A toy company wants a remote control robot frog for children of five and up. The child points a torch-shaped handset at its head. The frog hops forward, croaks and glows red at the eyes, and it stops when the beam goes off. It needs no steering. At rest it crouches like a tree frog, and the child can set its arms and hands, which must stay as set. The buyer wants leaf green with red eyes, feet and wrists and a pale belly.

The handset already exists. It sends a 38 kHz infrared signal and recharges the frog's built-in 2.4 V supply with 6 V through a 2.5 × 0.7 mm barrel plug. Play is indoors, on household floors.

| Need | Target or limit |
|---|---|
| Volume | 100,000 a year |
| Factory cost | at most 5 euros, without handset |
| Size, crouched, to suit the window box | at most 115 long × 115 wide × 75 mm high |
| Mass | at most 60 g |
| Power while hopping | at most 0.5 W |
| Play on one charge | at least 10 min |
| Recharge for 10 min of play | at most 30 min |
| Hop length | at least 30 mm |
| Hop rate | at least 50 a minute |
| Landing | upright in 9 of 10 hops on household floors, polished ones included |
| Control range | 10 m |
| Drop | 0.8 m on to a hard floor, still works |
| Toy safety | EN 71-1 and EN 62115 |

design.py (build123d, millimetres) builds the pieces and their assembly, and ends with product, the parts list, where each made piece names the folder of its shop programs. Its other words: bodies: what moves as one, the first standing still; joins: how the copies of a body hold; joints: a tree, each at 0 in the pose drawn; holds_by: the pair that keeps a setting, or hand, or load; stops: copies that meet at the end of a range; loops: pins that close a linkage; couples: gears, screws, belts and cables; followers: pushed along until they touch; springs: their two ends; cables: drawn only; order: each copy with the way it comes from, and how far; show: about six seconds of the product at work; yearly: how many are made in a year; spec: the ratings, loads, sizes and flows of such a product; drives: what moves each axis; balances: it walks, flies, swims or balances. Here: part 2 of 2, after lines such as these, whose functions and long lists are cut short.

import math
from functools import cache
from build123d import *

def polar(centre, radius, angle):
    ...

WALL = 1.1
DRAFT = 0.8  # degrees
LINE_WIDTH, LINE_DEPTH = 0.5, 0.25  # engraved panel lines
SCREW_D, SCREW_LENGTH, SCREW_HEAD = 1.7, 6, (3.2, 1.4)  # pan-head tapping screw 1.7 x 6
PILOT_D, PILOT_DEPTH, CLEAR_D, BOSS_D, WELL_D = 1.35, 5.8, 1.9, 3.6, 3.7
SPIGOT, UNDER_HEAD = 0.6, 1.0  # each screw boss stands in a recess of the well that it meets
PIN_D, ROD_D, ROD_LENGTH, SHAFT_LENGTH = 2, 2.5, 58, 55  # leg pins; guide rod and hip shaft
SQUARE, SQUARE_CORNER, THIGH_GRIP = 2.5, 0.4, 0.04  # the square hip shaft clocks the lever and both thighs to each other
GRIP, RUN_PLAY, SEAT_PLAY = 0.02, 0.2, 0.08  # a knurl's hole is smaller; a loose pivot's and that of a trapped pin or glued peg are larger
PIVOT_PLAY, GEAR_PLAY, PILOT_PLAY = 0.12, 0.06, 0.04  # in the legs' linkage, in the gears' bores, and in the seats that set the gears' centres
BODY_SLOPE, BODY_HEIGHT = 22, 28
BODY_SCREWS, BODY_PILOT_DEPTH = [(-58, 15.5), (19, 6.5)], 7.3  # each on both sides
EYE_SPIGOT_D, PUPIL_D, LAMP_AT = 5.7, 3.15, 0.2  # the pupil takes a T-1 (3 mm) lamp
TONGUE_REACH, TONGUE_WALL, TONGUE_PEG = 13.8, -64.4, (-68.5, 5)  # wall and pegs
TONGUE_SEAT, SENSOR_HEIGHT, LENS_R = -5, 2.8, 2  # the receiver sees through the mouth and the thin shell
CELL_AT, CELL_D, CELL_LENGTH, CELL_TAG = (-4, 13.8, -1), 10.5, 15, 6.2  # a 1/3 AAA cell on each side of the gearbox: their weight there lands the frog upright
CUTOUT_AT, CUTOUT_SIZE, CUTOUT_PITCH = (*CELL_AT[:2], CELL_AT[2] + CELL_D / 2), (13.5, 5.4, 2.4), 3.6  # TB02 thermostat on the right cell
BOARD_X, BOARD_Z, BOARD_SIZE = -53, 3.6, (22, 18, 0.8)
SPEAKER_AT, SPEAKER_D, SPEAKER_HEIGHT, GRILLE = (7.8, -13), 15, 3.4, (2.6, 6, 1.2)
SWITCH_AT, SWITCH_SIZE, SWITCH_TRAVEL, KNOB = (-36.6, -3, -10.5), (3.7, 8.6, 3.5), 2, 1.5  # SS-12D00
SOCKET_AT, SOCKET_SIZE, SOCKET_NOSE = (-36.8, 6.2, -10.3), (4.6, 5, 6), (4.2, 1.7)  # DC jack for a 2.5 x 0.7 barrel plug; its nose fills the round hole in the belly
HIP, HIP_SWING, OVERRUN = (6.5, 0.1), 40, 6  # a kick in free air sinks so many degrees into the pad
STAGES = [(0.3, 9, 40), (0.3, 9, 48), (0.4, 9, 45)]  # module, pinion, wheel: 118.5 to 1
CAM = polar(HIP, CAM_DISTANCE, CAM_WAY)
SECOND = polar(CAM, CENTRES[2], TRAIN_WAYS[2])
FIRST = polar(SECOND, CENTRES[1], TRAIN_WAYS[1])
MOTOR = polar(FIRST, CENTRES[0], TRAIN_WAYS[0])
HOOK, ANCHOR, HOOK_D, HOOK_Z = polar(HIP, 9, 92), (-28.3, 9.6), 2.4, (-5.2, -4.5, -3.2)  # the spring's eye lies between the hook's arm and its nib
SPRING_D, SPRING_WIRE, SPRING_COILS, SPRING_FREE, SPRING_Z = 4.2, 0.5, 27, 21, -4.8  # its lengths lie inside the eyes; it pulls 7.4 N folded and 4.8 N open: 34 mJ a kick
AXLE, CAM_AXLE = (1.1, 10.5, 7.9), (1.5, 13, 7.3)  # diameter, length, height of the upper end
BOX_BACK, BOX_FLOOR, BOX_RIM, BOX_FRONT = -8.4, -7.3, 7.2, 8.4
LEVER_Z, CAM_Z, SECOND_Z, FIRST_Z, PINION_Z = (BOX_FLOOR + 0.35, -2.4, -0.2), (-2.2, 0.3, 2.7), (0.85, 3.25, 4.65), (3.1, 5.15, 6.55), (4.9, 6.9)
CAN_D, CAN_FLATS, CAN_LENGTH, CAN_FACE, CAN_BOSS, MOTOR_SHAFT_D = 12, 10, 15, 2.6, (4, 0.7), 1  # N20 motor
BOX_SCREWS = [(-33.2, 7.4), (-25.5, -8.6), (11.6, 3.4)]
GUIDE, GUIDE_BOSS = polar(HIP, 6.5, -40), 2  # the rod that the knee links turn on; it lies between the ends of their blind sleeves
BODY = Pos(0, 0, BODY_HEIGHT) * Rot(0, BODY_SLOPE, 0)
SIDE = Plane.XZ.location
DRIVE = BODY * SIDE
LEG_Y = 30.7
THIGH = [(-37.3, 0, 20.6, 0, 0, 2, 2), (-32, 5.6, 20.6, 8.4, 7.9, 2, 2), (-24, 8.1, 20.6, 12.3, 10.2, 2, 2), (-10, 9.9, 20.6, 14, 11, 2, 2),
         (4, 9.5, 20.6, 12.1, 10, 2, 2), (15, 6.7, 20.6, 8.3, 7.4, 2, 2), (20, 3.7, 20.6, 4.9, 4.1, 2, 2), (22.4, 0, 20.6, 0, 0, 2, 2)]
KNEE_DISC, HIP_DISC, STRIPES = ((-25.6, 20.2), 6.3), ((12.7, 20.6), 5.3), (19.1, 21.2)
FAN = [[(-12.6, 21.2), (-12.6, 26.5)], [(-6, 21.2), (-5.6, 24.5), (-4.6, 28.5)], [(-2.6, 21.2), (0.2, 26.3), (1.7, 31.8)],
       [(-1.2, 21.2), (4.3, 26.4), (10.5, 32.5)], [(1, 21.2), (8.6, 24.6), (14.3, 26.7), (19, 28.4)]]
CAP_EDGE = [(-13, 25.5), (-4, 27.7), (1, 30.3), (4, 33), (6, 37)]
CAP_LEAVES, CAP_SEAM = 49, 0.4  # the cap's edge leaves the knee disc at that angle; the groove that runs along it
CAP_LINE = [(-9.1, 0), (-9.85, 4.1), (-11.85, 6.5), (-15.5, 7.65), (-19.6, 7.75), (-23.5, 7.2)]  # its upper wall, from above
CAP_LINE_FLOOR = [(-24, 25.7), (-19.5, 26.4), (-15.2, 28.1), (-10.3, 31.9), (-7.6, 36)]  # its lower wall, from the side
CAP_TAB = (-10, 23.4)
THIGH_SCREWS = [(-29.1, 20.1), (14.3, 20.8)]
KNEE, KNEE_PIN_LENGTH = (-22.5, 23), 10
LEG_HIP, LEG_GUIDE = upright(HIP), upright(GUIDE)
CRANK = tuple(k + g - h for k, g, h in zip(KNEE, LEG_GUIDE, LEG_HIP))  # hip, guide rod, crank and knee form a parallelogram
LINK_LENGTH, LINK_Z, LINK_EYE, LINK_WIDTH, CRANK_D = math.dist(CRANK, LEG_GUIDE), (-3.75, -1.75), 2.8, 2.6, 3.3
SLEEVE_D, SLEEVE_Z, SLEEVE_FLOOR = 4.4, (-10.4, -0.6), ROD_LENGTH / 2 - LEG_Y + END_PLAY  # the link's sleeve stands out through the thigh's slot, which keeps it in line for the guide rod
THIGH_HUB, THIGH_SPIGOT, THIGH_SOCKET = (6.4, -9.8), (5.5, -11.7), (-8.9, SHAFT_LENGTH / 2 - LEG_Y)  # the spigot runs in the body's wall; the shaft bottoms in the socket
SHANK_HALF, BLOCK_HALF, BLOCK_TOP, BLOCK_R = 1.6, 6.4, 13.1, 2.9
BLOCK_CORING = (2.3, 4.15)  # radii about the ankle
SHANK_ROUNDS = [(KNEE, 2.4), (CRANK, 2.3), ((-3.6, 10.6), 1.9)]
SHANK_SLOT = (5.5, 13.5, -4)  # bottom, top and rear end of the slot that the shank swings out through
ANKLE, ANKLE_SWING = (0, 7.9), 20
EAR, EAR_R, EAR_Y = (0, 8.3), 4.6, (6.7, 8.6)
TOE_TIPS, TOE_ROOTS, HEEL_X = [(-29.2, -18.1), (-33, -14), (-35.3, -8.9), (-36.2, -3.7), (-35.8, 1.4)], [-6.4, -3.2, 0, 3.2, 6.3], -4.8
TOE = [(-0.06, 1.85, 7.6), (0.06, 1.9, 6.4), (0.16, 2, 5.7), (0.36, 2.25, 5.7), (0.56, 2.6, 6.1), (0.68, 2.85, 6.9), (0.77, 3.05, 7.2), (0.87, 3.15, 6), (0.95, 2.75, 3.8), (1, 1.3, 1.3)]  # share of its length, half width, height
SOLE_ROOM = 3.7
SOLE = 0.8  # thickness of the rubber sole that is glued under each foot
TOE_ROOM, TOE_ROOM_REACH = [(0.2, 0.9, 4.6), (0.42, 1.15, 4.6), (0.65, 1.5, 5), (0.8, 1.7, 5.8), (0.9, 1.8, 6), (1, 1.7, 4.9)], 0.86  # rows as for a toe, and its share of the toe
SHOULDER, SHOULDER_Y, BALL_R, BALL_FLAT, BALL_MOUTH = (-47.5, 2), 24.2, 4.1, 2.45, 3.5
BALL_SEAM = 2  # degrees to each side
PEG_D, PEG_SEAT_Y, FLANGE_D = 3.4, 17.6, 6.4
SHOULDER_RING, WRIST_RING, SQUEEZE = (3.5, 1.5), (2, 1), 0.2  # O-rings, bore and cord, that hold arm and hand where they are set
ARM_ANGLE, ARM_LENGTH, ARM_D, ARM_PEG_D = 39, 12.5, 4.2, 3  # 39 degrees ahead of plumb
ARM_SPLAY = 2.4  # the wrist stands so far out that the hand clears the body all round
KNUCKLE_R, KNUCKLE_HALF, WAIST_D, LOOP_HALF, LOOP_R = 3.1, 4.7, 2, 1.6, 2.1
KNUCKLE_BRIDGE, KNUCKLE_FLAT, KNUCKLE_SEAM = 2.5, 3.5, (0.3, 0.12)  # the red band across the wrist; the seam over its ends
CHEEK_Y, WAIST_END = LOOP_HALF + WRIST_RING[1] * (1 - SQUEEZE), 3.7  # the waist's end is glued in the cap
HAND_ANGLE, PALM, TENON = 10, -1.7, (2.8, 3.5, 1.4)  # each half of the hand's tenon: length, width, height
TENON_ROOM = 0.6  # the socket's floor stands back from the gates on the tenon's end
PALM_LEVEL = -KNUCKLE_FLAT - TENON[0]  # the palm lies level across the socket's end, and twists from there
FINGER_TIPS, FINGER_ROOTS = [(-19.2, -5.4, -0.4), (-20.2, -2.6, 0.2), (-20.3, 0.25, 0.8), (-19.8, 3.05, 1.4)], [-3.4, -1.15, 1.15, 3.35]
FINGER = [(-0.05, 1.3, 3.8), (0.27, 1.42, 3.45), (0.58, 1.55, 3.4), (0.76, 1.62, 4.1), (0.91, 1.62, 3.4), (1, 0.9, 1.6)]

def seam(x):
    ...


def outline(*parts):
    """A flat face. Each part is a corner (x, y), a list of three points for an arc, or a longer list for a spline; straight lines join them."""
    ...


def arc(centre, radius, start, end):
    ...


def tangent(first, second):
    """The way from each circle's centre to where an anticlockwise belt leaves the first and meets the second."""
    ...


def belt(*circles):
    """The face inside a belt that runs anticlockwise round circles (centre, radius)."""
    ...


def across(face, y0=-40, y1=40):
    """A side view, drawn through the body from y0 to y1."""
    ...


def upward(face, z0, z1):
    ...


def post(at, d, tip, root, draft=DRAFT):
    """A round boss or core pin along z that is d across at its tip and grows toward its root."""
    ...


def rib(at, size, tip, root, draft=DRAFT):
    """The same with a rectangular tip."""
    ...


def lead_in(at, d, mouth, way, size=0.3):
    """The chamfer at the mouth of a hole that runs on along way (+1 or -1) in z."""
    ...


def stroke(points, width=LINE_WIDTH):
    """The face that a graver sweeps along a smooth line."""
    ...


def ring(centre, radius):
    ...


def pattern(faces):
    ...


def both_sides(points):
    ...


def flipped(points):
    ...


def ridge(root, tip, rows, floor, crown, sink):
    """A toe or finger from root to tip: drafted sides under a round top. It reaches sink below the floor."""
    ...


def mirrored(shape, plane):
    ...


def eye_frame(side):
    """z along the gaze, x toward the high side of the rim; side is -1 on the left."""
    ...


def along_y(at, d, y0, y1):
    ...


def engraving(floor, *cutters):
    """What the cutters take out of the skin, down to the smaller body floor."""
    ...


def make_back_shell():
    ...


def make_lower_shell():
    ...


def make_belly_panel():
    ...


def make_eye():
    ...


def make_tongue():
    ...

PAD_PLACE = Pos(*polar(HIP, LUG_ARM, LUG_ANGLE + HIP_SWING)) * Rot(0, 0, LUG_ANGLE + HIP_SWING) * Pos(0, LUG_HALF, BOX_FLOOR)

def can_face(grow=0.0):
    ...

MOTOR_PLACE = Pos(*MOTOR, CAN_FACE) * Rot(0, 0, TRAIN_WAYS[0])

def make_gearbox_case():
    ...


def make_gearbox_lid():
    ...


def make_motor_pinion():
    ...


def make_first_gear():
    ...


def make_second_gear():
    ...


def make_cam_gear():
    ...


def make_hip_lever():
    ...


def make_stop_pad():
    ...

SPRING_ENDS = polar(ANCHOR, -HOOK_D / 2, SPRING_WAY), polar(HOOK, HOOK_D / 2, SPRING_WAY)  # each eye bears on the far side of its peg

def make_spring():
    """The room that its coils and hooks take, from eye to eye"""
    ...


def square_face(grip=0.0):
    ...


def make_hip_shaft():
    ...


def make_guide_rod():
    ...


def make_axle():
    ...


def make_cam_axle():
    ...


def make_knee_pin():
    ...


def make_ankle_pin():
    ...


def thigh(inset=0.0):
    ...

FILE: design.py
def over_cap_edge(lift=0.0):
    """All that lies on the cap's side of its edge."""
    centre, r = KNEE_DISC
    front = 180 - math.degrees(math.asin((STRIPES[1] + lift - centre[1]) / (r + lift)))
    rim = arc(centre, r + lift, front, CAP_LEAVES)
    return upward(outline((-60, STRIPES[1] + lift), rim, [rim[-1], *((x - lift / 2, z + lift) for x, z in CAP_EDGE)], (CAP_EDGE[-1][0] + 2, 60), (-60, 60)), -30, 30)


def thigh_lines():
    (knee, a), (hip, b) = KNEE_DISC, HIP_DISC
    reach = lambda centre, r, z: math.sqrt(r * r - (z - centre[1]) ** 2)
    runs = [((x0, z), (x1, z)) for z in STRIPES for x0, x1 in ((THIGH[0][0] + 0.8, knee[0] - reach(knee, a, z)), (knee[0] + reach(knee, a, z), hip[0] - reach(hip, b, z)), (hip[0] + reach(hip, b, z), THIGH[-1][0] - 0.7))]
    beside_cap = stroke([polar(knee, a, CAP_LEAVES), *CAP_EDGE], 2 * CAP_SEAM)
    return pattern([ring(*KNEE_DISC), ring(*HIP_DISC), beside_cap, *(stroke(line) for line in runs + FAN)])


def shank_slot(grow=0.0):
    """Its front end meets the shank when a leg is pulled past the pad, and so spares link and guide rod."""
    bottom, top, rear = SHANK_SLOT
    way = tangent(*SHANK_ROUNDS[1:])
    opened = Pos(KNEE) * Rot(0, 0, -HIP_SWING - OVERRUN) * Pos(KNEE).inverse()
    p, q = ((opened * Pos(polar(centre, r + grow, way))).position for centre, r in SHANK_ROUNDS[1:])
    front = lambda z: (p.X + (q.X - p.X) * (z - p.Y) / (q.Y - p.Y), z)
    return outline(front(top + grow), front(bottom), (rear + grow, bottom), (rear + grow, top + grow))


@cache
def thigh_skin():
    """Both halves as one, engraved, with the openings for the cap and the shank."""
    with BuildPart() as skin:
        add(thigh())
        add(over_cap_edge(), mode=Mode.SUBTRACT)
        add(engraving(thigh(LINE_DEPTH), *(upward(face, -12, 12) for face in thigh_lines())), mode=Mode.SUBTRACT)
        add(upward(outline((-3.7, BLOCK_TOP + 0.25), (-7.4, 7), (5.6, 7), (3.05, BLOCK_TOP + 0.25)), -12, 12), mode=Mode.SUBTRACT)
        add(upward(shank_slot(), -SHANK_HALF - 0.3, SHANK_HALF + 0.3), mode=Mode.SUBTRACT)
    return skin.part


def thigh_half(side, standing):
    """The half on that side (+1 outside), hollowed round what stands in it."""
    with BuildPart() as half:
        add(thigh_skin())
        add(rib((0, 20), (100, 50), 0, side * 15, 0), mode=Mode.INTERSECT)
        shared = [post(KNEE, 4.1, side * (SHANK_HALF + 0.15), side * 12), post(CAP_TAB, 2.2, side * 0.65, side * 12)]
        add(thigh(WALL).cut(*shared, *standing), mode=Mode.SUBTRACT)
        add([post(KNEE, PIN_D + PILOT_PLAY, side * (KNEE_PIN_LENGTH / 2 + 0.1 * (side > 0)), 0, 0.6), lead_in(KNEE, PIN_D, side * (SHANK_HALF + 0.15), side)], mode=Mode.SUBTRACT)
    return half.part


@cache
def make_outer_thigh_left():
    keeper = (LEG_GUIDE[0] - 10.5, LEG_GUIDE[1] - 1.3)  # keeps the link on its rod
    with BuildPart() as shell:
        add(thigh_half(1, [post(keeper, 2.3, -1, 12), *(post(at, BOSS_D, -1, 12) for at in THIGH_SCREWS)]))
        add([post(keeper, 2.2, LINK_Z[1] + 0.2, 1), *(post(at, BOSS_D - 0.1, -SPIGOT, 1) for at in THIGH_SCREWS)])
        add([post(at, PILOT_D, -1, PILOT_DEPTH - SPIGOT, 0) for at in THIGH_SCREWS], mode=Mode.SUBTRACT)
    return shell.part


def thigh_wells(grow=0.0):
    return [post(at, WELL_D + 2 * grow, -SPIGOT - UNDER_HEAD + grow, -25) for at in THIGH_SCREWS]


@cache
def make_inner_thigh_left():
    radius, start = math.dist(LEG_HIP, LEG_GUIDE), math.degrees(math.atan2(LEG_GUIDE[1] - LEG_HIP[1], LEG_GUIDE[0] - LEG_HIP[0]))
    with BuildPart() as shell:
        add(thigh_half(-1, [post(LEG_HIP, THIGH_HUB[0], THIGH_SOCKET[1] + WALL, -12), rib(LEG_HIP, (18, 1), THIGH_SOCKET[1] + WALL / 2, -12, 0.6), *(post(at, WELL_D + 1.9, 1, -12) for at in THIGH_SCREWS),
                            *(rib(at, (1, 5), LINK_Z[0] - 0.2, -12) for at in ((-16, 18), (-1, 19.8)))]))  # the link slides on these
        add([post(LEG_HIP, *THIGH_HUB, -5.5, 0.6), post(LEG_HIP, *THIGH_SPIGOT, THIGH_HUB[1], 0.6)])
        mouth, floor = THIGH_SOCKET
        socket = Pos(LEG_HIP) * Rot(0, 0, -BODY_SLOPE)
        add([socket * upward(square_face(THIGH_GRIP), mouth, floor), post(LEG_HIP, 3.5, mouth, THIGH_SPIGOT[1])], mode=Mode.SUBTRACT)
        add(post(LEG_HIP, SQUARE - 0.1, mouth + 0.5, mouth, 45), mode=Mode.SUBTRACT)
        add(thigh_wells() + [post(at, BOSS_D + 0.1, -SPIGOT, 1) for at in THIGH_SCREWS], mode=Mode.SUBTRACT)
        add([post(at, CLEAR_D, -3, 1, 0) for at in THIGH_SCREWS], mode=Mode.SUBTRACT)
        with BuildSketch(Plane.XY.offset(-12)):  # the link's sleeve swings in this slot
            SlotArc(Edge.make_three_point_arc(*arc(LEG_HIP, radius, start + 1, start - HIP_SWING - OVERRUN - 1)), SLEEVE_D + 0.4)
        extrude(amount=8, mode=Mode.SUBTRACT)
    return shell.part


def make_outer_thigh_right():
    return mirrored(make_outer_thigh_left(), Plane.XY)


def make_inner_thigh_right():
    return mirrored(make_inner_thigh_left(), Plane.XY)


def make_thigh_cap():
    with BuildPart() as cap:
        add(thigh())
        add(over_cap_edge(), mode=Mode.INTERSECT)
        end = CAP_LINE[-1][0]
        beside = across(outline([*flipped(CAP_LINE)[:0:-1], *CAP_LINE], (end, 12), (0, 12), (0, -12), (end, -12)), CAP_TAB[1], 40)
        add(engraving(thigh(LINE_DEPTH), beside & upward(outline(CAP_LINE_FLOOR, (-26, 36)), -11, 11)), mode=Mode.SUBTRACT)
        add(thigh(WALL), mode=Mode.SUBTRACT)
        add(Rot(-90, 0, 0) * rib((CAP_TAB[0], 0), (5, 1.2), CAP_TAB[1] - 1.4, 34, 0.6))  # this tab is glued between a post of each half
    return cap.part


def make_shank():
    x, z = ANKLE
    block = outline((-3.3, BLOCK_TOP), (-6.2, z), arc(ANKLE, BLOCK_R, 180, 360), (4.3, z), (4.3, z + 1), (2.7, BLOCK_TOP))
    coring = outline(arc(ANKLE, BLOCK_CORING[0], 60, 165), arc(ANKLE, BLOCK_CORING[1], 165, 60))
    with BuildPart() as shank:
        extrude(belt(*SHANK_ROUNDS), SHANK_HALF, both=True, taper=DRAFT)
        extrude(block, BLOCK_HALF, both=True, taper=0.6)
        add(post(CRANK, CRANK_D, LINK_Z[0], -LINK_Z[0], 0))  # a peg on each side serves either leg
        add([post(KNEE, PIN_D + PIVOT_PLAY, -10, 10, 0), post(ANKLE, PIN_D + RUN_PLAY, -10, 10, 0)], mode=Mode.SUBTRACT)
        pocket = extrude(Pos(0, 0, BLOCK_HALF) * coring, WALL / 2 - BLOCK_HALF, taper=0.6, mode=Mode.SUBTRACT)  # behind each ear
        mirror(pocket, Plane.XY, mode=Mode.SUBTRACT)
        add([lead_in(ANKLE, PIN_D + RUN_PLAY, side * BLOCK_HALF, -side) for side in (-1, 1)], mode=Mode.SUBTRACT)
    return shank.part


def make_knee_link():
    low, high = LINK_Z
    mouth, end = SLEEVE_Z
    rod = (LINK_LENGTH, 0)
    with BuildPart() as link:
        with BuildSketch(Plane.XY.offset(low)):
            Rectangle(LINK_LENGTH, LINK_WIDTH, align=(Align.MIN, Align.CENTER))
            Circle(LINK_EYE)
            Circle((CRANK_D + PIVOT_PLAY) / 2, mode=Mode.SUBTRACT)
        extrude(amount=high - low)
        add(post(rod, SLEEVE_D, mouth, end, 0.6))
        add([post(rod, ROD_D + PIVOT_PLAY, mouth, SLEEVE_FLOOR, 0), lead_in(rod, ROD_D + PIVOT_PLAY, mouth, 1, 0.5)], mode=Mode.SUBTRACT)
        add(lead_in((0, 0), CRANK_D + PIVOT_PLAY, high, -1, 0.2), mode=Mode.SUBTRACT)
    return link.part


def sole_room(grow=0.0):
    """The hollow under the toes."""
    def plan(z, inset, reach):
        spots = [(HEEL_X + (x - HEEL_X) * reach, root + (y - root) * reach) for (x, y), root in zip(TOE_TIPS, TOE_ROOTS)]
        (x0, y0), (x1, y1) = spots[0], spots[-1]
        return (Pos(0, 0, z) * outline((HEEL_X - 1.2, TOE_ROOTS[0] - 2.3 + inset), (x0 + 1, y0 - 2.3 + inset), *spots[1:-1], (x1, y1 + 2.5 - inset), (HEEL_X - 1.2, TOE_ROOTS[-1] + 1.6 - inset))).outer_wire()

    return Solid.make_loft([Pos(0.15, 0, 0) * plan(-1, 1.1 - grow, 0.93 + grow / 30), plan(SOLE_ROOM + grow, 1.35 - grow, 0.85 + grow / 30)], ruled=True)


def toe_rooms(grow=0.0):
    """The coring that rises into each toe."""
    reach = TOE_ROOM_REACH + grow / 30
    rows = [(share - grow / 30 * (1 - share), width + grow, height + grow) for share, width, height in TOE_ROOM]
    return [ridge((HEEL_X, root), (HEEL_X + (x - HEEL_X) * reach, root + (y - root) * reach), rows, 0, 0.55, 0.5 + 0.1 * k) for k, ((x, y), root) in enumerate(zip(TOE_TIPS, TOE_ROOTS))]


def heel_room(grow=0.0):
    """The coring under the front wall."""
    return rib((HEEL_X - 0.9, 0), (1.4 + 2 * grow, 10.4 + 2 * grow), ANKLE[1] - 1.3 + grow, -1)


@cache
def make_foot_left():
    x, z = ANKLE
    inner, outer = EAR_Y
    bar = polar(ANKLE, 4.55, -ANKLE_SWING)
    with BuildPart() as foot:
        for k, (tip, root) in enumerate(zip(TOE_TIPS, TOE_ROOTS)):
            add(ridge((HEEL_X, root), tip, TOE, 0, 0.55, 1 + 0.2 * k))
        add(rib((HEEL_X - 30.3, 0), (60, 60), 0, 12, 0), mode=Mode.INTERSECT)
        # The front wall carries the shank; the heel bar meets it when the toes have dropped.
        add(across(outline((HEEL_X - 3.6, 0), (HEEL_X, 0), [(-1.4, 3.5), (1.9, 3.9), bar], arc(ANKLE, BLOCK_R + 0.25, -ANKLE_SWING, -180), (HEEL_X - 1.7, z), (HEEL_X - 1.8, z + 1), (HEEL_X - 2.7, z + 1)), -inner - 0.5, inner + 0.5))
        ear = outline((HEEL_X - 4.4, 0), (HEEL_X + 0.1, 0), (-1.3, 3.4), [(0.4, 3.4), polar(EAR, EAR_R, -35), polar(EAR, EAR_R, 0)], arc(EAR, EAR_R, 0, 155),
                      [polar(EAR, EAR_R, 155), (HEEL_X - 1.3, 7.3), (HEEL_X - 4.3, 5.2)])
        for side in (-1, 1):
            add(across(ear, -12, 12) & rib((0, side * (inner + outer) / 2), (20, outer - inner - 0.14), 14, 0, 0.6))
        add([sole_room(), heel_room(), *toe_rooms()], mode=Mode.SUBTRACT)
        add(upward(Face.make_rect(120, 120), -1, SOLE), mode=Mode.SUBTRACT)  # makes room for the sole
        add([along_y(ANKLE, PIN_D + PIVOT_PLAY, -12, 0), along_y(ANKLE, PIN_D - GRIP, 0, 12)], mode=Mode.SUBTRACT)
    return foot.part


def make_foot_right():
    return mirrored(make_foot_left(), Plane.XZ)


def make_sole():
    """Cut to the left foot's outline; turned over, it fits the right one."""
    seat = make_foot_left().faces().filter_by(Axis.Z).sort_by(Axis.Z)[0]
    with BuildPart() as sole:
        add(upward(Face(seat.outer_wire()), -1.5 * SOLE, -SOLE / 2))
    return sole.part


# ---------------------------------------------------------------- arms
def make_shoulder_ball():
    inside = SHOULDER_Y - PEG_SEAT_Y + SHOULDER_RING[1] * (1 - SQUEEZE)
    with BuildPart() as ball:
        with BuildSketch():
            add(outline(arc((0, 0), BALL_R, 0, 90 - BALL_SEAM), (0, BALL_R - 0.15), arc((0, 0), BALL_R, 90 + BALL_SEAM, 180)))
        revolve(axis=Axis.X)
        add(across(outline((-6, -BALL_MOUTH), (6, -BALL_MOUTH), (6, 6), (-6, 6)), -6, BALL_FLAT), mode=Mode.INTERSECT)
        add([along_y((0, 0), PEG_D, 0, inside), along_y((0, 0), FLANGE_D, inside, inside + WALL)])
        add([post((0, 0), ARM_PEG_D + SEAT_PLAY, 1.6, -BALL_R, 0), lead_in((0, 0), ARM_PEG_D + SEAT_PLAY, -BALL_MOUTH, 1, 0.2)], mode=Mode.SUBTRACT)
    return ball.part


WRIST = (0, -ARM_SPLAY, -ARM_LENGTH)


def make_arm():
    near = ARM_LENGTH - LOOP_R + 0.5
    with BuildPart() as arm:
        with BuildSketch(Plane.XY.offset(-BALL_MOUTH)):
            Circle(ARM_D / 2)
        with BuildSketch(Plane((0, -ARM_SPLAY, -near))):
            Ellipse(LOOP_R - 0.2, LOOP_HALF + 0.05)
        loft()
        add(post((0, 0), ARM_PEG_D, 1, -BALL_MOUTH, 0))
        add(along_y((0, -ARM_LENGTH), 2 * LOOP_R, -ARM_SPLAY - LOOP_HALF, -ARM_SPLAY + LOOP_HALF))
        add(along_y((0, -ARM_LENGTH), WAIST_D + PIVOT_PLAY, -8, 4), mode=Mode.SUBTRACT)
    return arm.part


def wrist_cheek(side, waist):
    """One red end of the wrist, with its half of the band and of the hand's tenon; waist is the part of its profile next to the axis."""
    length, width, height = TENON
    top, edge = -PALM, KNUCKLE_HALF - 0.4
    rim = [(LOOP_R, CHEEK_Y), (KNUCKLE_R, 3), (KNUCKLE_R, edge), (KNUCKLE_R - 0.4, KNUCKLE_HALF - 0.1), (0, KNUCKLE_HALF)]
    band = [(-KNUCKLE_FLAT, SEAT_PLAY / 2), (-KNUCKLE_BRIDGE, SEAT_PLAY / 2), (-KNUCKLE_BRIDGE, CHEEK_Y + 0.1), (-1.2, CHEEK_Y + 0.1), (-1.2, edge - 0.1), (-KNUCKLE_FLAT, edge - 0.1)]
    with BuildPart() as cheek:
        with BuildSketch():
            add(outline(*((r, side * at) for r, at in waist + rim)))
        revolve(axis=Axis.Y)
        add(upward(outline(*((x, side * y) for x, y in band)), PALM, top))
        add(rib((-KNUCKLE_FLAT - length / 2, side * (width + SEAT_PLAY / 2) / 2), (length, width - SEAT_PLAY / 2), -height / 2, height / 2, 0))
        add(Rot(0, ARM_ANGLE - HAND_ANGLE, 0) * rib((0, side * KNUCKLE_HALF), (KNUCKLE_SEAM[0], 2 * KNUCKLE_SEAM[1]), -4, 4, 0), mode=Mode.SUBTRACT)
    return cheek.part


def make_knuckle():
    r = WAIST_D / 2
    return wrist_cheek(-1, [(0, -WAIST_END), (r - 0.2, -WAIST_END), (r, 0.2 - WAIST_END), (r, CHEEK_Y)])


def make_wrist_cap():
    r = (WAIST_D + SEAT_PLAY) / 2
    return wrist_cheek(1, [(0, WAIST_END), (r, WAIST_END), (r, CHEEK_Y)])


def hand_socket(reach=1):
    length, width, height = TENON
    deep = length + TENON_ROOM
    return rib((-KNUCKLE_FLAT + (reach - deep) / 2, 0), (deep + reach, 2 * width + SEAT_PLAY), -(height + SEAT_PLAY) / 2, (height + SEAT_PLAY) / 2, 0)


def under_palm(lift=0.0):
    """All that lies under the hand, whose inner fingers rise toward their tips."""
    (x, y0, z0), (_, y1, z1) = FINGER_TIPS[0], FINGER_TIPS[-1]

    def section(at):
        share = (at - PALM_LEVEL) / (x - PALM_LEVEL)
        top = lambda y: PALM + lift + share * (z0 + (z1 - z0) * (y - y0) / (y1 - y0))
        return Wire.make_polygon([(at, -22, -20), (at, 22, -20), (at, 22, top(22)), (at, -22, top(-22))])

    return Solid.make_loft([section(-36), section(14)], ruled=True)


@cache
def make_hand_left():
    with BuildPart() as hand:
        for k, (tip, root) in enumerate(zip(FINGER_TIPS, FINGER_ROOTS)):
            add(ridge((-KNUCKLE_FLAT, root), tip, FINGER, PALM, 0.7, 1 + 0.2 * k))
        add([under_palm(), rib((5 - KNUCKLE_FLAT, 0), (10, 30), -8, 8, 0)], mode=Mode.SUBTRACT)
        add(hand_socket(), mode=Mode.SUBTRACT)
    return hand.part


def make_hand_right():
    return mirrored(make_hand_left(), Plane.XZ)


# ---------------------------------------------------------------- board and bought parts
PAD_PITCH, PAD_ROW, PAD_HOLE = 1.25, 7, 0.5
LOOMS = {  # the middle of its socket on the board's rear, and its leads; no two have the same number of ways, so each plug fits only its own
    "Battery": ((7.3, PAD_ROW), ["battery-", "battery+"]),
    "Motor": ((-6.7, PAD_ROW), ["motor+", "spare", "motor-"]),
    "Eye": ((0.7, PAD_ROW), ["right eye-", "right eye+", "left eye+", "left eye-"]),
    "Belly": ((0, -PAD_ROW), ["charge-", "charge+", "sensor out", "sensor-", "sensor+", "switch in", "switch out", "speaker+", "speaker-"]),
}
PADS = {name: (x + (k - (len(leads) - 1) / 2) * PAD_PITCH, y) for (x, y), leads in LOOMS.values() for k, name in enumerate(leads)}
HEADER_DEPTH, HEADER_HEIGHT, HEADER_WALL, HEADER_PIN, HEADER_KEY, PLUG_TOP = 3.2, 4.2, 0.45, 0.32, 0.45, 5.7  # Molex PicoBlade 53047 and 51021; the pins stand off the middle, which keys the plug
PIN_TIP, PLUG_CAVITY = 3.5, 0.8  # each wire's crimp meets its pin there
BOARD_CORNER = 1
BOARD_PLACE = Plane((BOARD_X + BOARD_SIZE[2] / 2, 0, BOARD_Z), x_dir=(0, -1, 0), z_dir=(-1, 0, 0)).location
SENSOR_SIZE, SENSOR_PITCH, SENSOR_LEGS, SENSOR_X = (2.8, 5, 6.95), 2.54, -6.2, TONGUE_WALL + WALL / 2 + 0.08  # TSOP38438, its legs clipped
SWITCH_PITCH, SOCKET_TAGS = 2.5, (-1.4, 1.5, 1.4)  # the socket's tags: place along, to each side, height
TAG = 3.4  # the motor's tags stand so far from its axis
LAMP_LEGS, LAMP_PLACE = 4, Pos(0, 0, LAMP_AT) * Rot(0, 0, 90)


def make_board():
    with BuildPart() as board:
        with BuildSketch():
            RectangleRounded(*BOARD_SIZE[:2], BOARD_CORNER)
            with Locations(*PADS.values()):
                Circle(PAD_HOLE / 2, mode=Mode.SUBTRACT)
        extrude(amount=BOARD_SIZE[2])
    return board.part


def make_screw():
    d, h = SCREW_HEAD
    with BuildPart() as screw:
        with BuildSketch(Plane.XZ):
            add(outline((0, -SCREW_LENGTH), (0.15, -SCREW_LENGTH), (SCREW_D / 2, 1.36 - SCREW_LENGTH), (SCREW_D / 2, 0), (d / 2, 0), [(d / 2, 0.8), (1.45, 1.2), (1.05, h)], (0, h)))
        revolve(axis=Axis.Z)
        add([rib((0, 0), size, 0.5, h, 20) for size in ((1.2, 0.1), (0.1, 1.2))], mode=Mode.SUBTRACT)
    return screw.part


def make_motor_can():
    with BuildPart() as can:
        extrude(can_face(), -CAN_LENGTH)
        add([post((0, 0), *CAN_BOSS, 0, 0), post((0, 0), CAN_BOSS[0], -CAN_LENGTH - 0.8, -CAN_LENGTH, 0)])
        add([rib((0, side * TAG), (1.4, 0.3), -CAN_LENGTH - 2, -CAN_LENGTH, 0) for side in (-1, 1)])
        add(post((0, 0), MOTOR_SHAFT_D + 0.06, -CAN_LENGTH + 1, 1, 0), mode=Mode.SUBTRACT)
    return can.part


def make_motor_shaft():
    with BuildPart() as shaft:
        add(post((0, 0), MOTOR_SHAFT_D, -CAN_LENGTH + 1.05, PINION_Z[1] - CAN_FACE, 0))
    return shaft.part


def make_cell():
    with BuildPart() as cell:
        Cylinder(CELL_D / 2, CELL_LENGTH)
        fillet(cell.edges().filter_by(GeomType.CIRCLE), 0.6)
        with Locations((1, 0, -CELL_LENGTH / 2), (1, 0, CELL_LENGTH / 2)):
            Box(CELL_TAG + 1, 2.5, 0.3, align=(Align.MAX, Align.CENTER, Align.CENTER))  # solder tags
    return cell.part


def o_ring(bore, cord):
    with BuildPart() as ring:
        Torus((bore + cord) / 2, cord / 2)
    return ring.part


def make_shoulder_ring():
    return o_ring(*SHOULDER_RING)


def make_wrist_ring():
    return o_ring(*WRIST_RING)


def make_speaker():
    r = SPEAKER_D / 2
    with BuildPart() as speaker:
        with BuildSketch(Plane.XZ):
            add(outline((0, 0.5), (r - 1.2, 0.2), (r - 1.2, 0), (r, 0), (r, 2), (4, 2.2), (4, SPEAKER_HEIGHT), (0, SPEAKER_HEIGHT)))
        revolve(axis=Axis.Z)
    return speaker.part


def make_sensor():
    depth, width, height = SENSOR_SIZE
    with BuildPart() as sensor:
        with BuildSketch():
            add(outline(arc((0, 0), LENS_R - 0.05, 90, 180), (0, 0)))
        revolve(axis=Axis.X)
        add(rib((depth / 2, 0), (depth, width), LENS_R - height, LENS_R, 0))
        add([rib((depth - 0.9, k * SENSOR_PITCH), (0.4, 0.5), SENSOR_LEGS, LENS_R - height + 0.6, 0) for k in (-1, 0, 1)])
    return sensor.part


def make_lamp():
    with BuildPart() as lamp:
        with BuildSketch(Plane.XZ):
            add(outline((0, 0), (1.9, 0), (1.9, 1), (1.5, 1), arc((0, 3.66), 1.5, 0, 90)))
        revolve(axis=Axis.Z)
        add([rib((0, y), (0.5, 0.5), -LAMP_LEGS, 0, 0) for y in (-1.25, 1.25)])
    return lamp.part


def make_switch():
    with BuildPart() as switch:
        Box(*SWITCH_SIZE, align=(Align.CENTER, Align.CENTER, Align.MIN))
        add([rib((0, k * SWITCH_PITCH), (0.3, 0.6), SWITCH_SIZE[2] + 1.5, 1, 0) for k in (-1, 0, 1)])
        add(rib((0, 0), (KNOB + 0.1, KNOB + SWITCH_TRAVEL), 0, 1.6, 0), mode=Mode.SUBTRACT)
    return switch.part


def make_switch_knob():
    with BuildPart() as knob:
        add(rib((0, 0), (KNOB, KNOB), -4, 1.55, 0))
    return knob.part


def make_socket():
    (d, length), (x, y, height) = SOCKET_NOSE, SOCKET_TAGS
    top = SOCKET_SIZE[2]
    with BuildPart() as socket:
        Box(*SOCKET_SIZE, align=(Align.CENTER, Align.CENTER, Align.MIN))
        add([post((0, 0), d, -length, 0, 0), *(rib((x, side * y), (1.2, 0.3), top + height, top, 0) for side in (-1, 1))])
        add(post((0, 0), 2.7, -length, top - 0.8, 0), mode=Mode.SUBTRACT)
        add(post((0, 0), 0.65, 1 - length, top - 0.8, 0))
    return socket.part


def make_cutout():
    with BuildPart() as cutout:
        Box(*CUTOUT_SIZE, align=(Align.CENTER, Align.CENTER, Align.MIN))
        fillet(cutout.edges().filter_by(Axis.X), 0.6)
    return cutout.part


def header_pins(ways, tip, root, size=HEADER_PIN):
    return [rib(((k - (ways - 1) / 2) * PAD_PITCH, 0), (size, size), tip, root, 0) for k in range(ways)]

def header_block(ways, less, top, bottom):
    return rib((0, -HEADER_KEY), ((ways - 1) * PAD_PITCH + 3 - less, HEADER_DEPTH - less), top, bottom, 0)


def make_header(loom):
    ways = len(LOOMS[loom][1])
    with BuildPart() as header:
        add(header_block(ways, 0, -HEADER_HEIGHT, 0))
        add(header_block(ways, 2 * HEADER_WALL, -HEADER_HEIGHT, -1), mode=Mode.SUBTRACT)
        add(header_pins(ways, -PIN_TIP, BOARD_SIZE[2] + 0.8))
    return header.part


def make_plug(loom):
    ways = len(LOOMS[loom][1])
    with BuildPart() as plug:
        add([header_block(ways, 0, -PLUG_TOP, -HEADER_HEIGHT), header_block(ways, 2 * HEADER_WALL - 2 * GRIP, -HEADER_HEIGHT, -1.1)])  # a friction lock
        add(header_pins(ways, -PIN_TIP, 0) + header_pins(ways, -PIN_TIP, -PLUG_TOP, PLUG_CAVITY), mode=Mode.SUBTRACT)
    return plug.part


# ---------------------------------------------------------------- where the pieces stand; side is -1 on the left
SIDES = (-1, 1)


def leg(side):
    return Pos(0, side * LEG_Y, 0) * SIDE


def shoulder(side):
    return Pos((BODY * Pos(SHOULDER[0], side * SHOULDER_Y, SHOULDER[1])).position) * Rot(0, ARM_ANGLE, 0) * Rot(0, 0, 90 + 90 * side)


def wrist(side):
    return Pos((shoulder(side) * Pos(WRIST)).position) * Rot(0, HAND_ANGLE, 0)


def link_place(side):
    way = math.degrees(math.atan2(LEG_GUIDE[1] - CRANK[1], LEG_GUIDE[0] - CRANK[0]))
    return leg(side) * Pos(CRANK) * Rot(0, 0, way) * outward(side)


def loom_place(loom):
    return BODY * BOARD_PLACE * Pos(LOOMS[loom][0])


def outward(side):
    """Turns what is built for the left leg about, for the right."""
    return Rot(90 + 90 * side, 0, 0)


SPRING_PLACE = DRIVE * Plane((*SPRING_ENDS[0], SPRING_Z), z_dir=Vector(HOOK) - Vector(ANCHOR)).location
SCREW_PLACES = [*(BODY * Pos(x, y, seam(x) - 2 * SPIGOT - UNDER_HEAD) * Rot(180, 0, 0) for x, y in both_sides(BODY_SCREWS)),
                *(DRIVE * Pos(*at, BOX_FRONT) for at in BOX_SCREWS),
                *(leg(side) * Pos(*at, side * (SPIGOT + UNDER_HEAD)) * outward(-side) for side in SIDES for at in THIGH_SCREWS)]

if __name__ == "__main__":
    eye, lamp, screw, axle, cap, shank, link = make_eye(), make_lamp(), make_screw(), make_axle(), make_thigh_cap(), make_shank(), make_knee_link()
    knee_pin, ankle_pin, ball, arm, knuckle = make_knee_pin(), make_ankle_pin(), make_shoulder_ball(), make_arm(), make_knuckle()
    cell, wrist_cap, shoulder_ring, wrist_ring, sole = make_cell(), make_wrist_cap(), make_shoulder_ring(), make_wrist_ring(), make_sole()
    assembly = Compound(children=[
        BODY * make_lower_shell(),  # Lower shell-1
        BODY * make_back_shell(),  # Back shell-1
        BODY * make_belly_panel(),  # Belly panel-1
        BODY * make_tongue(),  # Tongue-1
        *[BODY * eye_frame(side).location * eye for side in SIDES],  # Eye dome
        *[BODY * eye_frame(side).location * LAMP_PLACE * lamp for side in SIDES],  # Eye lamp
        BODY * BOARD_PLACE * make_board(),  # Board-1
        loom_place("Battery") * make_header("Battery"),  # Battery header-1
        loom_place("Battery") * make_plug("Battery"),  # Battery plug-1
        loom_place("Motor") * make_header("Motor"),  # Motor header-1
        loom_place("Motor") * make_plug("Motor"),  # Motor plug-1
        loom_place("Eye") * make_header("Eye"),  # Eye header-1
        loom_place("Eye") * make_plug("Eye"),  # Eye plug-1
        loom_place("Belly") * make_header("Belly"),  # Belly header-1
        loom_place("Belly") * make_plug("Belly"),  # Belly plug-1
        *[BODY * Pos(CELL_AT[0], side * CELL_AT[1], CELL_AT[2]) * Rot(0, 90, 0) * cell for side in SIDES],  # Cell
        BODY * Pos(CUTOUT_AT) * make_cutout(),  # Pack thermostat-1
        BODY * Pos(SPEAKER_AT[0], 0, SPEAKER_AT[1]) * make_speaker(),  # Speaker-1
        BODY * Pos(SENSOR_X, 0, SENSOR_HEIGHT) * make_sensor(),  # Infrared receiver-1
        BODY * Pos(SWITCH_AT) * make_switch(),  # Switch-1
        BODY * Pos(SWITCH_AT) * Pos(0, -SWITCH_TRAVEL / 2, 0) * make_switch_knob(),  # Switch knob-1
        BODY * Pos(SOCKET_AT) * make_socket(),  # Charging socket-1
        DRIVE * make_gearbox_case(),  # Gearbox case-1
        DRIVE * make_gearbox_lid(),  # Gearbox lid-1
        DRIVE * MOTOR_PLACE * make_motor_can(),  # Motor-1
        DRIVE * MOTOR_PLACE * make_motor_shaft(),  # Motor shaft-1
        DRIVE * Pos(MOTOR) * make_motor_pinion(),  # Motor pinion-1
        DRIVE * Pos(FIRST) * make_first_gear(),  # First gear-1
        DRIVE * Pos(SECOND) * make_second_gear(),  # Second gear-1
        DRIVE * Pos(CAM) * make_cam_gear(),  # Cam gear-1
        *[DRIVE * Pos(*at, AXLE[2] - AXLE[1]) * axle for at in (FIRST, SECOND)],  # Gear axle
        DRIVE * Pos(*CAM, CAM_AXLE[2] - CAM_AXLE[1]) * make_cam_axle(),  # Cam axle-1
        DRIVE * make_hip_lever(),  # Hip lever-1
        DRIVE * Pos(*HIP, -SHAFT_LENGTH / 2) * make_hip_shaft(),  # Hip shaft-1
        DRIVE * Pos(*GUIDE, -ROD_LENGTH / 2) * make_guide_rod(),  # Guide rod-1
        DRIVE * PAD_PLACE * make_stop_pad(),  # Stop pad-1
        SPRING_PLACE * make_spring(),  # Hop spring-1
        leg(-1) * make_outer_thigh_left(),  # Left outer thigh-1
        leg(-1) * make_inner_thigh_left(),  # Left inner thigh-1
        leg(1) * make_outer_thigh_right(),  # Right outer thigh-1
        leg(1) * make_inner_thigh_right(),  # Right inner thigh-1
        *[leg(side) * cap for side in SIDES],  # Thigh cap
        *[leg(side) * shank for side in SIDES],  # Shank
        *[link_place(side) * link for side in SIDES],  # Knee link
        *[leg(side) * Pos(*KNEE, -KNEE_PIN_LENGTH / 2) * knee_pin for side in SIDES],  # Knee pin
        Pos(0, -LEG_Y, 0) * make_foot_left(),  # Left foot-1
        Pos(0, LEG_Y, 0) * make_foot_right(),  # Right foot-1
        *[Pos(0, side * LEG_Y, SOLE / 2) * outward(side) * sole for side in SIDES],  # Sole
        *[leg(side) * Pos(*ANKLE, -side * EAR_Y[1]) * outward(side) * ankle_pin for side in SIDES],  # Ankle pin
        *[shoulder(side) * ball for side in SIDES],  # Shoulder ball
        *[shoulder(side) * arm for side in SIDES],  # Arm
        *[shoulder(side) * Pos(0, SHOULDER_Y - PEG_SEAT_Y + SHOULDER_RING[1] * (1 - SQUEEZE) / 2, 0) * SIDE * shoulder_ring for side in SIDES],  # Shoulder ring
        *[wrist(side) * knuckle for side in SIDES],  # Wrist knuckle
        *[wrist(side) * wrist_cap for side in SIDES],  # Wrist cap
        *[wrist(side) * Pos(0, end * (LOOP_HALF + CHEEK_Y) / 2, 0) * SIDE * wrist_ring for side in SIDES for end in SIDES],  # Wrist ring
        wrist(-1) * make_hand_left(),  # Left hand-1
        wrist(1) * make_hand_right(),  # Right hand-1
        *[place * screw for place in SCREW_PLACES],  # Screw
    ])


# ---------------------------------------------------------------- the product
def spot(place, *point):
    return [round(v, 3) for v in (place * Pos(*point)).position]


def aim(place, *way):
    return [round(b - a, 4) for a, b in zip((place * Pos(0, 0, 0)).position, (place * Pos(Vector(*way).normalized())).position)]


def lead(colour, *points):
    """A 30 AWG wire through points of the body frame."""
    ends = [points[0], *points, points[-1]]
    return {"d": 0.6, "finish": colour + " plastic", "through": [["body", spot(BODY, *p), aim(BODY, Vector(ends[k + 2]) - Vector(ends[k]))] for k, p in enumerate(points)]}


def from_pad(name):
    """The first points of a wire, from its pin out of its plug."""
    return [tuple((BOARD_PLACE * Pos(*PADS[name], -out)).position) for out in (PIN_TIP, PLUG_TOP, PLUG_TOP + 2)]


def to_belly(name, colour, end):
    return lead(colour, *from_pad(name), (-41.5, (end[1] - PADS[name][0]) / 2, end[2] + 1), end)


def to_motor(name, colour, side):
    tag, y = (SIDE * MOTOR_PLACE * Pos(0, side * TAG, -CAN_LENGTH - 2)).position, -PADS[name][0]
    return lead(colour, *from_pad(name), (-41, y + 1.5, 11), (-37, 12, 9.5 - side), (-33.5, 16 + side / 2, 5.5 - 2.5 * side), (tag.X - 2, 16.6, tag.Z + 0.8), tuple(tag))


def cell_tag(side, end):
    return (CELL_AT[0] + end * CELL_LENGTH / 2, side * CELL_AT[1], CELL_AT[2] + CELL_TAG)


def cutout_lead(side):
    return (CUTOUT_AT[0] + CUTOUT_SIZE[0] / 2, CUTOUT_AT[1] + side * CUTOUT_PITCH / 2, CUTOUT_AT[2] + CUTOUT_SIZE[2] / 2)


def to_cell(name, colour, side):
    y = -PADS[name][0]
    return lead(colour, *from_pad(name), (-41.5, (y + side * 9.8) / 2, 13), (-36, side * 9.8, 14.4), (-26, side * 12, 12.5), (-15, side * 13.3, 9), cell_tag(side, -1))


def to_eye(name, colour, side, leg_y):
    """With a loop behind the board, so that it is plugged in while the back shell is held above the body."""
    end, near = ((eye_frame(side).location * LAMP_PLACE * Pos(0, leg_y, z)).position for z in (-LAMP_LEGS, -LAMP_LEGS - 1.8))
    y, z = -PADS[name][0], 5.8 - 0.5 * leg_y
    return lead(colour, *from_pad(name), (-40.5, y, 8.5), (-38.5, y + side * 2, z - 2), (-40, side * 9, z - 4.5), (-45, side * 12.8, z - 1.5), (-53, side * 12.4, z),
                (-58, side * 10.3, z + 1.2), tuple(near), tuple(end))


def to_sensor(name, colour, y):
    """Under the board's lower edge."""
    return lead(colour, *from_pad(name), (-43.2, -PADS[name][0], -5.8), (-46, y, -8), (-53, y, -7.2), (-59, y, -6), (-61, y, -5.2), (SENSOR_X + SENSOR_SIZE[0] - 0.9, y, SENSOR_HEIGHT + SENSOR_LEGS))


def to_speaker(name, colour, lift):
    """Along the gearbox's lid, under the left cell."""
    return lead(colour, *from_pad(name), (-41.5, -8 + lift, -3.8 + lift), (-34, -10.8, -5 + lift), (-18, -10.4, -7.2 + lift), (0, -10.2, -8 + lift),
                (5 + 2 * lift, -8.6, -9.6), (SPEAKER_AT[0] - 1 + 2 * lift, -5.5, SPEAKER_AT[1] + 2.15))


def moulded(folder, finish, material="ABS"):
    return {"folder": folder, "material": material, "finish": finish}


def steel(folder, material="cold-heading steel C10C"):
    return {"folder": folder, "material": material, "finish": "nickel"}


def hinge(name, on, moves, at, **more):
    return {"name": name, "type": "hinge", "on": on, "moves": moves, "at": at, "axis": LEFT, **more}


def put(way, travel, *copies):
    return {"put": list(copies), "from": way, "travel": travel}


GREEN, RED, ACETAL = "#14cf3c plastic", "#dc0f1e plastic", "acetal (POM)"
LEFT, RIGHT, UP, DOWN = [0, -1, 0], [0, 1, 0], aim(BODY, 0, 0, 1), aim(BODY, 0, 0, -1)
BEHIND = aim(BODY, 1, 0, 0)
LIMBS = [("left", "Left", 1, -1), ("right", "Right", 2, 1)]
MOTOR_NAME, SWITCH_NAME = "N20 brushed DC motor 2.4 V 0.5 W with knurled shaft, 11500 rpm unloaded", "slide switch SS-12D00 G4, 0.5 A"
RATIO = math.prod(wheel / pinion for _, pinion, wheel in STAGES)
WRIST_RANGE = [-50, 140]

product = {
    "name": "Hopping robot frog 9984, infrared controlled",
    "yearly": 100000,
    "pieces": {
        "Lower shell": moulded("lower_shell", GREEN), "Back shell": moulded("back_shell", GREEN), "Belly panel": moulded("belly_panel", "#eef1f2 plastic"),
        "Tongue": moulded("tongue", RED), "Eye dome": moulded("eye", RED),
        "Gearbox case": moulded("gearbox_case", "black plastic"), "Gearbox lid": moulded("gearbox_lid", "black plastic"),
        "Motor pinion": moulded("motor_pinion", "white plastic", ACETAL), "First gear": moulded("first_gear", "white plastic", "PA6"),
        "Second gear": moulded("second_gear", "white plastic", ACETAL), "Cam gear": moulded("cam_gear", "white plastic", "PA6"),
        "Hip lever": moulded("hip_lever", "white plastic", ACETAL), "Knee link": moulded("knee_link", "black plastic", ACETAL),
        "Gear axle": steel("axle"), "Cam axle": steel("cam_axle"), "Knee pin": steel("knee_pin"), "Ankle pin": steel("ankle_pin"),
        "Hip shaft": steel("hip_shaft", "bolt steel 23MnB4"), "Guide rod": steel("guide_rod", "bolt steel 23MnB4"),
        "Stop pad": {"folder": "stop_pad", "material": "rubber", "finish": "black rubber"},
        "Hop spring": {"folder": "spring", "material": "spring steel", "finish": "steel"},
        "Left outer thigh": moulded("outer_thigh_left", GREEN), "Left inner thigh": moulded("inner_thigh_left", GREEN),
        "Right outer thigh": moulded("outer_thigh_right", GREEN), "Right inner thigh": moulded("inner_thigh_right", GREEN),
        "Thigh cap": moulded("thigh_cap", "#414b5c plastic"), "Shank": moulded("shank", GREEN),
        "Left foot": moulded("foot_left", RED), "Right foot": moulded("foot_right", RED),
        "Sole": {"folder": "sole", "material": "rubber", "finish": "red rubber"},
        "Shoulder ball": moulded("shoulder_ball", RED), "Arm": moulded("arm", GREEN), "Wrist knuckle": moulded("knuckle", RED), "Wrist cap": moulded("wrist_cap", RED),
        "Left hand": moulded("hand_left", GREEN), "Right hand": moulded("hand_right", GREEN),
        "Board": {"folder": "board", "material": "FR4", "finish": "green plastic"},
        "Motor": {"bought": MOTOR_NAME, "finish": "steel", "material": "steel", "grams": 4.7},
        "Motor shaft": {"bought": MOTOR_NAME, "finish": "steel", "material": "steel", "grams": 0.12},
        "Cell": {"bought": "rechargeable NiMH cell 1.2 V 80 mAh, 10.5 x 15, sleeved, with solder tags", "finish": "blue plastic", "grams": 3.5},
        "Speaker": {"bought": "speaker 15 mm, 8 ohm 0.25 W, film cone", "finish": "black plastic", "grams": 1.2},
        "Infrared receiver": {"bought": "infrared receiver TSOP38438, 38 kHz, 2 to 5.5 V", "finish": "black plastic", "grams": 0.3},
        "Eye lamp": {"bought": "LED 3", "finish": "#3c060c plastic"},
        "Switch": {"bought": SWITCH_NAME, "finish": "steel", "grams": 0.3}, "Switch knob": {"bought": SWITCH_NAME, "finish": "black plastic", "grams": 0.05},
        "Charging socket": {"bought": "DC jack for a 2.5 x 0.7 barrel plug, 0.5 A, 5000 matings", "finish": "black plastic", "grams": 0.35},
        "Pack thermostat": {"bought": "bimetal thermostat TB02, normally closed, opens at 45 C, 2 A", "finish": "white plastic", "grams": 0.4},
        **{f"{loom} {part}": {"bought": f"Molex PicoBlade {number} {part}, {len(leads)} ways, keyed, 1 A", "finish": "white plastic", "grams": round(grams * (len(leads) + 1), 2)}
           for loom, (_, leads) in LOOMS.items() for part, number, grams in (("header", 53047, 0.016), ("plug", 51021, 0.008))},
        "Screw": {"bought": "TAPPING 1.7x6"}, "Shoulder ring": {"bought": "ORING 3.5x1.5"}, "Wrist ring": {"bought": "ORING 2x1"},
    },
    "bodies": {
        "body": ["Lower shell-1"],
        "rotor": ["Motor shaft-1", "Motor pinion-1"], "first gear": ["First gear-1"], "second gear": ["Second gear-1"], "cam": ["Cam gear-1"],
        "thighs": ["Hip shaft-1", "Hip lever-1", "Left outer thigh-1", "Left inner thigh-1", "Right outer thigh-1", "Right inner thigh-1",
                   "Thigh cap-1", "Thigh cap-2", "Knee pin-1", "Knee pin-2", *(f"Screw-{k}" for k in range(8, 12))],
        **{f"{name} {part}": copies for name, Name, k, _ in LIMBS for part, copies in (
            ("shank", [f"Shank-{k}"]), ("link", [f"Knee link-{k}"]), ("foot", [f"{Name} foot-1", f"Ankle pin-{k}", f"Sole-{k}"]),
            ("arm", [f"Shoulder ball-{k}", f"Arm-{k}", f"Shoulder ring-{k}"]),
            ("hand", [f"Wrist knuckle-{k}", f"Wrist cap-{k}", f"{Name} hand-1", f"Wrist ring-{2 * k - 1}", f"Wrist ring-{2 * k}"]))},
        "knob": ["Switch knob-1"],
    },
    "joins": [
        ["Belly panel-1", "Lower shell-1", "glue"], ["Tongue-1", "Lower shell-1", "glue"], ["Infrared receiver-1", "Tongue-1", "glue"],
        ["Speaker-1", "Lower shell-1", "glue"], ["Switch-1", "Belly panel-1", "glue"], ["Pack thermostat-1", "Cell-2", "glue"],
        *(join for loom in LOOMS for join in ([f"{loom} header-1", "Board-1", "solder"], [f"{loom} plug-1", f"{loom} header-1", "press"])),
        ["Motor pinion-1", "Motor shaft-1", "press"], ["Hip lever-1", "Hip shaft-1", "press"], ["Stop pad-1", "Gearbox case-1", "glue"],
        *([axle, "Gearbox case-1", "press"] for axle in ("Gear axle-1", "Gear axle-2", "Cam axle-1")),
        *(join for _, Name, k, _ in LIMBS for join in (
            [f"Eye dome-{k}", "Back shell-1", "glue"], [f"Eye lamp-{k}", f"Eye dome-{k}", "glue"],
            [f"{Name} inner thigh-1", "Hip shaft-1", "press"], [f"Thigh cap-{k}", f"{Name} inner thigh-1", "glue"],
            [f"Ankle pin-{k}", f"{Name} foot-1", "press"], [f"Sole-{k}", f"{Name} foot-1", "glue"], [f"Arm-{k}", f"Shoulder ball-{k}", "glue"], [f"Wrist cap-{k}", f"Wrist knuckle-{k}", "glue"],
            [f"{Name} hand-1", f"Wrist knuckle-{k}", "glue"], [f"{Name} hand-1", f"Wrist cap-{k}", "glue"])),
    ],
    "joints": [
        hinge("cam", "body", "cam", spot(DRIVE, *CAM)),
        hinge("second gear", "body", "second gear", spot(DRIVE, *SECOND, SECOND_Z[1])),
        hinge("first gear", "body", "first gear", spot(DRIVE, *FIRST, FIRST_Z[1])),
        hinge("motor", "body", "rotor", spot(DRIVE, *MOTOR)),
        # Hips and ankles: no hand lifts the frog; the kick pushes on the floor and throws it, and the toes drop in flight
        hinge("hips", "body", "thighs", spot(DRIVE, *HIP), range=[0, HIP_SWING], lifted=True),
        *(joint for name, Name, k, side in LIMBS for joint in (
            hinge(f"{name} knee", "thighs", f"{name} shank", spot(leg(side), *KNEE), range=[-HIP_SWING, 0]),
            hinge(f"{name} link", "body", f"{name} link", spot(link_place(side), LINK_LENGTH, 0, LINK_Z[0])),
            hinge(f"{name} ankle", f"{name} shank", f"{name} foot", spot(leg(side), *ANKLE), range=[0, ANKLE_SWING], lifted=True),
            # An arm goes all round once its hand is turned up; O-rings, squeezed by a fifth, hold both joints.
            hinge(f"{name} shoulder", "body", f"{name} arm", spot(shoulder(side), 0, 0, 0), after={f"{name} wrist": WRIST_RANGE[0]}, holds_by=[f"Shoulder ring-{k}", "Lower shell-1"]),
            hinge(f"{name} wrist", f"{name} arm", f"{name} hand", spot(wrist(side), 0, 0, 0), range=WRIST_RANGE, holds_by=[f"Wrist ring-{2 * k}", f"Arm-{k}"]))),
        {"name": "power switch", "type": "slide", "on": "body", "moves": "knob", "at": spot(BODY, *SWITCH_AT), "axis": RIGHT, "range": [0, SWITCH_TRAVEL], "holds_by": ["Switch knob-1", "Switch-1"]},
    ],
    "stops": [{"joint": "hips", "at": HIP_SWING, "between": ["Hip lever-1", "Stop pad-1"]},
              *({"joint": f"{name} ankle", "at": at, "between": [f"{Name} foot-1", f"Shank-{k}"]} for name, Name, k, _ in LIMBS for at in (0, ANKLE_SWING)),
              *({"joint": "power switch", "at": at, "between": ["Switch knob-1", "Switch-1"]} for at in (0, SWITCH_TRAVEL))],
    "loops": [{"between": [f"{name} link", f"{name} shank"], "at": spot(link_place(side), 0, 0, sum(LINK_Z) / 2), "axis": LEFT} for name, _, _, side in LIMBS],
    "couples": [*({"follows": follows, "drive": drive, "ratio": -wheel / pinion, "between": pair} for (follows, drive, pair), (_, pinion, wheel) in zip((
        ("second gear", "cam", ["Second gear-1", "Cam gear-1"]), ("first gear", "second gear", ["First gear-1", "Second gear-1"]),
        ("motor", "first gear", ["Motor pinion-1", "First gear-1"])), STAGES[::-1])),
                # These are no gears: in the parallelogram the link turns with the thigh and the knee opens as far, so the soles stay level
                *({"follows": f"{name} {joint}", "drive": "hips", "ratio": ratio, "between": [f"{first}-{k}", f"{second}-{k}"]} for name, _, k, _ in LIMBS
                  for joint, ratio, first, second in (("link", 1, "Knee link", "Shank"), ("knee", -1, "Shank", "Knee link")))],
    "followers": [{"joint": "hips", "between": ["Hip lever-1", "Cam gear-1"], "toward": 1}],  # past the step the lever flies free until it meets the pad
    "springs": [{"copy": "Hop spring-1", "from": ["body", spot(DRIVE, *SPRING_ENDS[0], SPRING_Z)], "to": ["thighs", spot(DRIVE, *SPRING_ENDS[1], SPRING_Z)]}],
    # Behind the 0.6 ohm of cells, fuse and shunt the motor gives 0.3 mN m at 7125 rpm and 0.79 at stall, and the three stages pass on 73% of it.
    # Folding the legs takes 0.02 N m at most.
    "drives": [{"joint": "cam", "by": ["Motor-1", "Motor shaft-1"], "rated": 0.026, "peak": 0.068, "speed": round(7125 * 6 / RATIO)}],
    # Power rail: 2.4 V from two NiMH cells in series with their thermostat, through a 0.5 A resettable fuse and the slide switch; the motor takes 0.2 A while it hops and 0.48 A at stall, the logic rail about 0.03 A more.
    # Logic rail: 3.3 V, 20 mA from the step-up U3, which works down to 0.9 V, so the motor's starts reach neither U1 nor the receiver.
    # Motor: low-side transistor Q1 with a flyback diode, on the motor plug. U1 reads the cells' voltage and pulses Q1, to hold the motor's mean at 2.4 V. It also reads the shunt R6, and cuts Q1 after 0.3 s above 0.35 A until the signal is given anew.
    # Eye lamps: one output of U1 and a resistor each, on the eye plug.
    # Belly plug: the switch, which is on with its knob to the frog's right; the speaker, by Q2 through a resistor; the receiver, an input of U1 (the motor stops when its signal ends); the charging socket.
    # Charging: 6 V from the torch, whose timer ends it, through a 1 W resistor, a blocking diode and the fuse: 0.18 A. The thermostat opens when a full pack warms to 45 C.
    # No wire crosses a joint.
    "cables": [
        lead("red", cell_tag(-1, 1), (8, -12.3, 6.6), (12.3, -7.5, 8.2), (12.3, 7.5, 8.2), (7.5, 11.6, 6.4), cutout_lead(-1)),
        lead("red", cutout_lead(1), (5.6, 15.6, 5.5), (6.4, 14.2, 5.2), cell_tag(1, 1)),
        to_cell("battery+", "red", -1), to_cell("battery-", "black", 1), to_motor("motor+", "red", 1), to_motor("motor-", "blue", -1),
        *(to_belly(name, "red", (SWITCH_AT[0], SWITCH_AT[1] + y, SWITCH_AT[2] + SWITCH_SIZE[2] + 1.5)) for name, y in (("switch in", SWITCH_PITCH), ("switch out", 0))),
        *(to_belly(name, colour, (SOCKET_AT[0] + SOCKET_TAGS[0], SOCKET_AT[1] + y * SOCKET_TAGS[1], SOCKET_AT[2] + SOCKET_SIZE[2] + SOCKET_TAGS[2])) for name, colour, y in (("charge+", "red", -1), ("charge-", "black", 1))),
        *(to_eye(f"{name} eye{pole}", colour, side, y) for name, _, _, side in LIMBS for pole, colour, y in (("+", "red", 1.25), ("-", "black", -1.25))),
        to_sensor("sensor out", "yellow", SENSOR_PITCH), to_sensor("sensor-", "black", 0), to_sensor("sensor+", "red", -SENSOR_PITCH),
        to_speaker("speaker-", "white", -0.4), to_speaker("speaker+", "white", 0.4),
    ],
    "order": [
        {"put": ["Lower shell-1"]}, put(DOWN, 25, "Belly panel-1"), put(UP, 25, "Switch-1", "Switch knob-1"), put(UP, 25, "Charging socket-1"), put(UP, 25, "Speaker-1"),
        put(UP, 20, "Tongue-1"), put(UP, 20, "Infrared receiver-1"),
        {"group": "motor", "steps": [{"put": ["Motor-1", "Motor shaft-1"]}, put(LEFT, 8, "Motor pinion-1")]},
        {"group": "gearbox", "steps": [
            {"put": ["Gearbox case-1"]}, put(LEFT, 20, "Gear axle-1", "Gear axle-2", "Cam axle-1"), put(LEFT, 20, "Stop pad-1"), put(LEFT, 25, "@motor"),
            put(LEFT, 20, "Hip lever-1"), put(LEFT, 20, "Hop spring-1"), put(LEFT, 15, "Cam gear-1"), put(LEFT, 15, "Second gear-1"), put(LEFT, 15, "First gear-1"),
            put(LEFT, 15, "Gearbox lid-1"), put(LEFT, 10, "Screw-5", "Screw-6", "Screw-7"), put(LEFT, 45, "Hip shaft-1"), put(LEFT, 45, "Guide rod-1")]},
        put(UP, 35, "@gearbox"), put(UP, 25, "Cell-1", "Cell-2"), put(UP, 20, "Pack thermostat-1"),
        {"group": "board", "steps": [{"put": ["Board-1"]}, *(put(BEHIND, 8, *(f"{loom} {part}-1" for loom in LOOMS)) for part in ("header", "plug"))]},
        put(UP, 25, "@board"),
        *(step for name, Name, k, side in LIMBS for step in (
            {"group": f"{name} knuckle", "steps": [{"put": [f"Wrist knuckle-{k}"]}, put(RIGHT, 8, f"Wrist ring-{2 * k - 1}")]},
            {"group": f"{name} arm", "steps": [
                {"put": [f"Arm-{k}"]}, put(LEFT, 12, f"@{name} knuckle"), put(RIGHT, 8, f"Wrist ring-{2 * k}"), put(RIGHT, 8, f"Wrist cap-{k}"),
                put(aim(wrist(side), -1, 0, 0), 8, f"{Name} hand-1"), put(aim(shoulder(side), 0, 0, 1), 10, f"Shoulder ball-{k}"),
                put([0, -side, 0], 6, f"Shoulder ring-{k}")]},  # stretched over the flange
            put(UP, 25, f"@{name} arm"),
            {"group": f"{name} eye", "steps": [{"put": [f"Eye dome-{k}"]}, put(aim(BODY * eye_frame(side).location, 0, 0, -1), 10, f"Eye lamp-{k}")]})),
        {"group": "back", "steps": [{"put": ["Back shell-1"]}, *(put([0, side, 0], 15, f"@{name} eye") for name, _, _, side in LIMBS)]},
        put(UP, 30, "@back"), put(DOWN, 20, *(f"Screw-{k}" for k in range(1, 5))),
        *(step for name, Name, k, side in LIMBS for step in (
            {"group": f"{name} leg", "steps": [
                {"put": [f"{Name} inner thigh-1"]}, put([0, side, 0], 12, f"Knee pin-{k}"), put([0, side, 0], 12, f"Knee link-{k}"), put([0, side, 0], 18, f"Shank-{k}"),
                put([0, side, 0], 15, f"{Name} outer thigh-1"), put([0, -side, 0], 15, f"Screw-{6 + 2 * k}", f"Screw-{7 + 2 * k}"), put([0, 0, 1], 18, f"Thigh cap-{k}"),
                put([0, 0, -1], 15, f"{Name} foot-1"), put([0, side, 0], 22, f"Ankle pin-{k}"), put([0, 0, -1], 10, f"Sole-{k}")]},
            # The motor has parked the cam on its top, and the shank is held folded: the sleeve finds the guide rod before the socket meets the shaft.
            put([0, side, 0], 25, f"@{name} leg"))),
    ],
    "show": [{"move": {"left shoulder": -35, "right shoulder": -35, "left wrist": 30, "right wrist": 30}, "seconds": 0.7},
             {"move": {"left shoulder": 0, "right shoulder": 0, "left wrist": 0, "right wrist": 0, "power switch": SWITCH_TRAVEL}, "seconds": 0.7},
             {"light": True, "seconds": 0.4},
             *({"move": {"cam": 360 * hop + cam, "left ankle": toes, "right ankle": toes}, "seconds": seconds, "steady": True}
               for hop in range(3) for cam, toes, seconds in ((40, 0, 0.2), (110, ANKLE_SWING, 0.3), (360, 0, 1)))],
    "balances": True,  # it only hops: nothing steers it in flight, and it stands without power
    "spec": {"size": [100, None, 70], "grams": 60, "volts": 2.4, "watts": 0.5, "run_hours": 0.17},
}
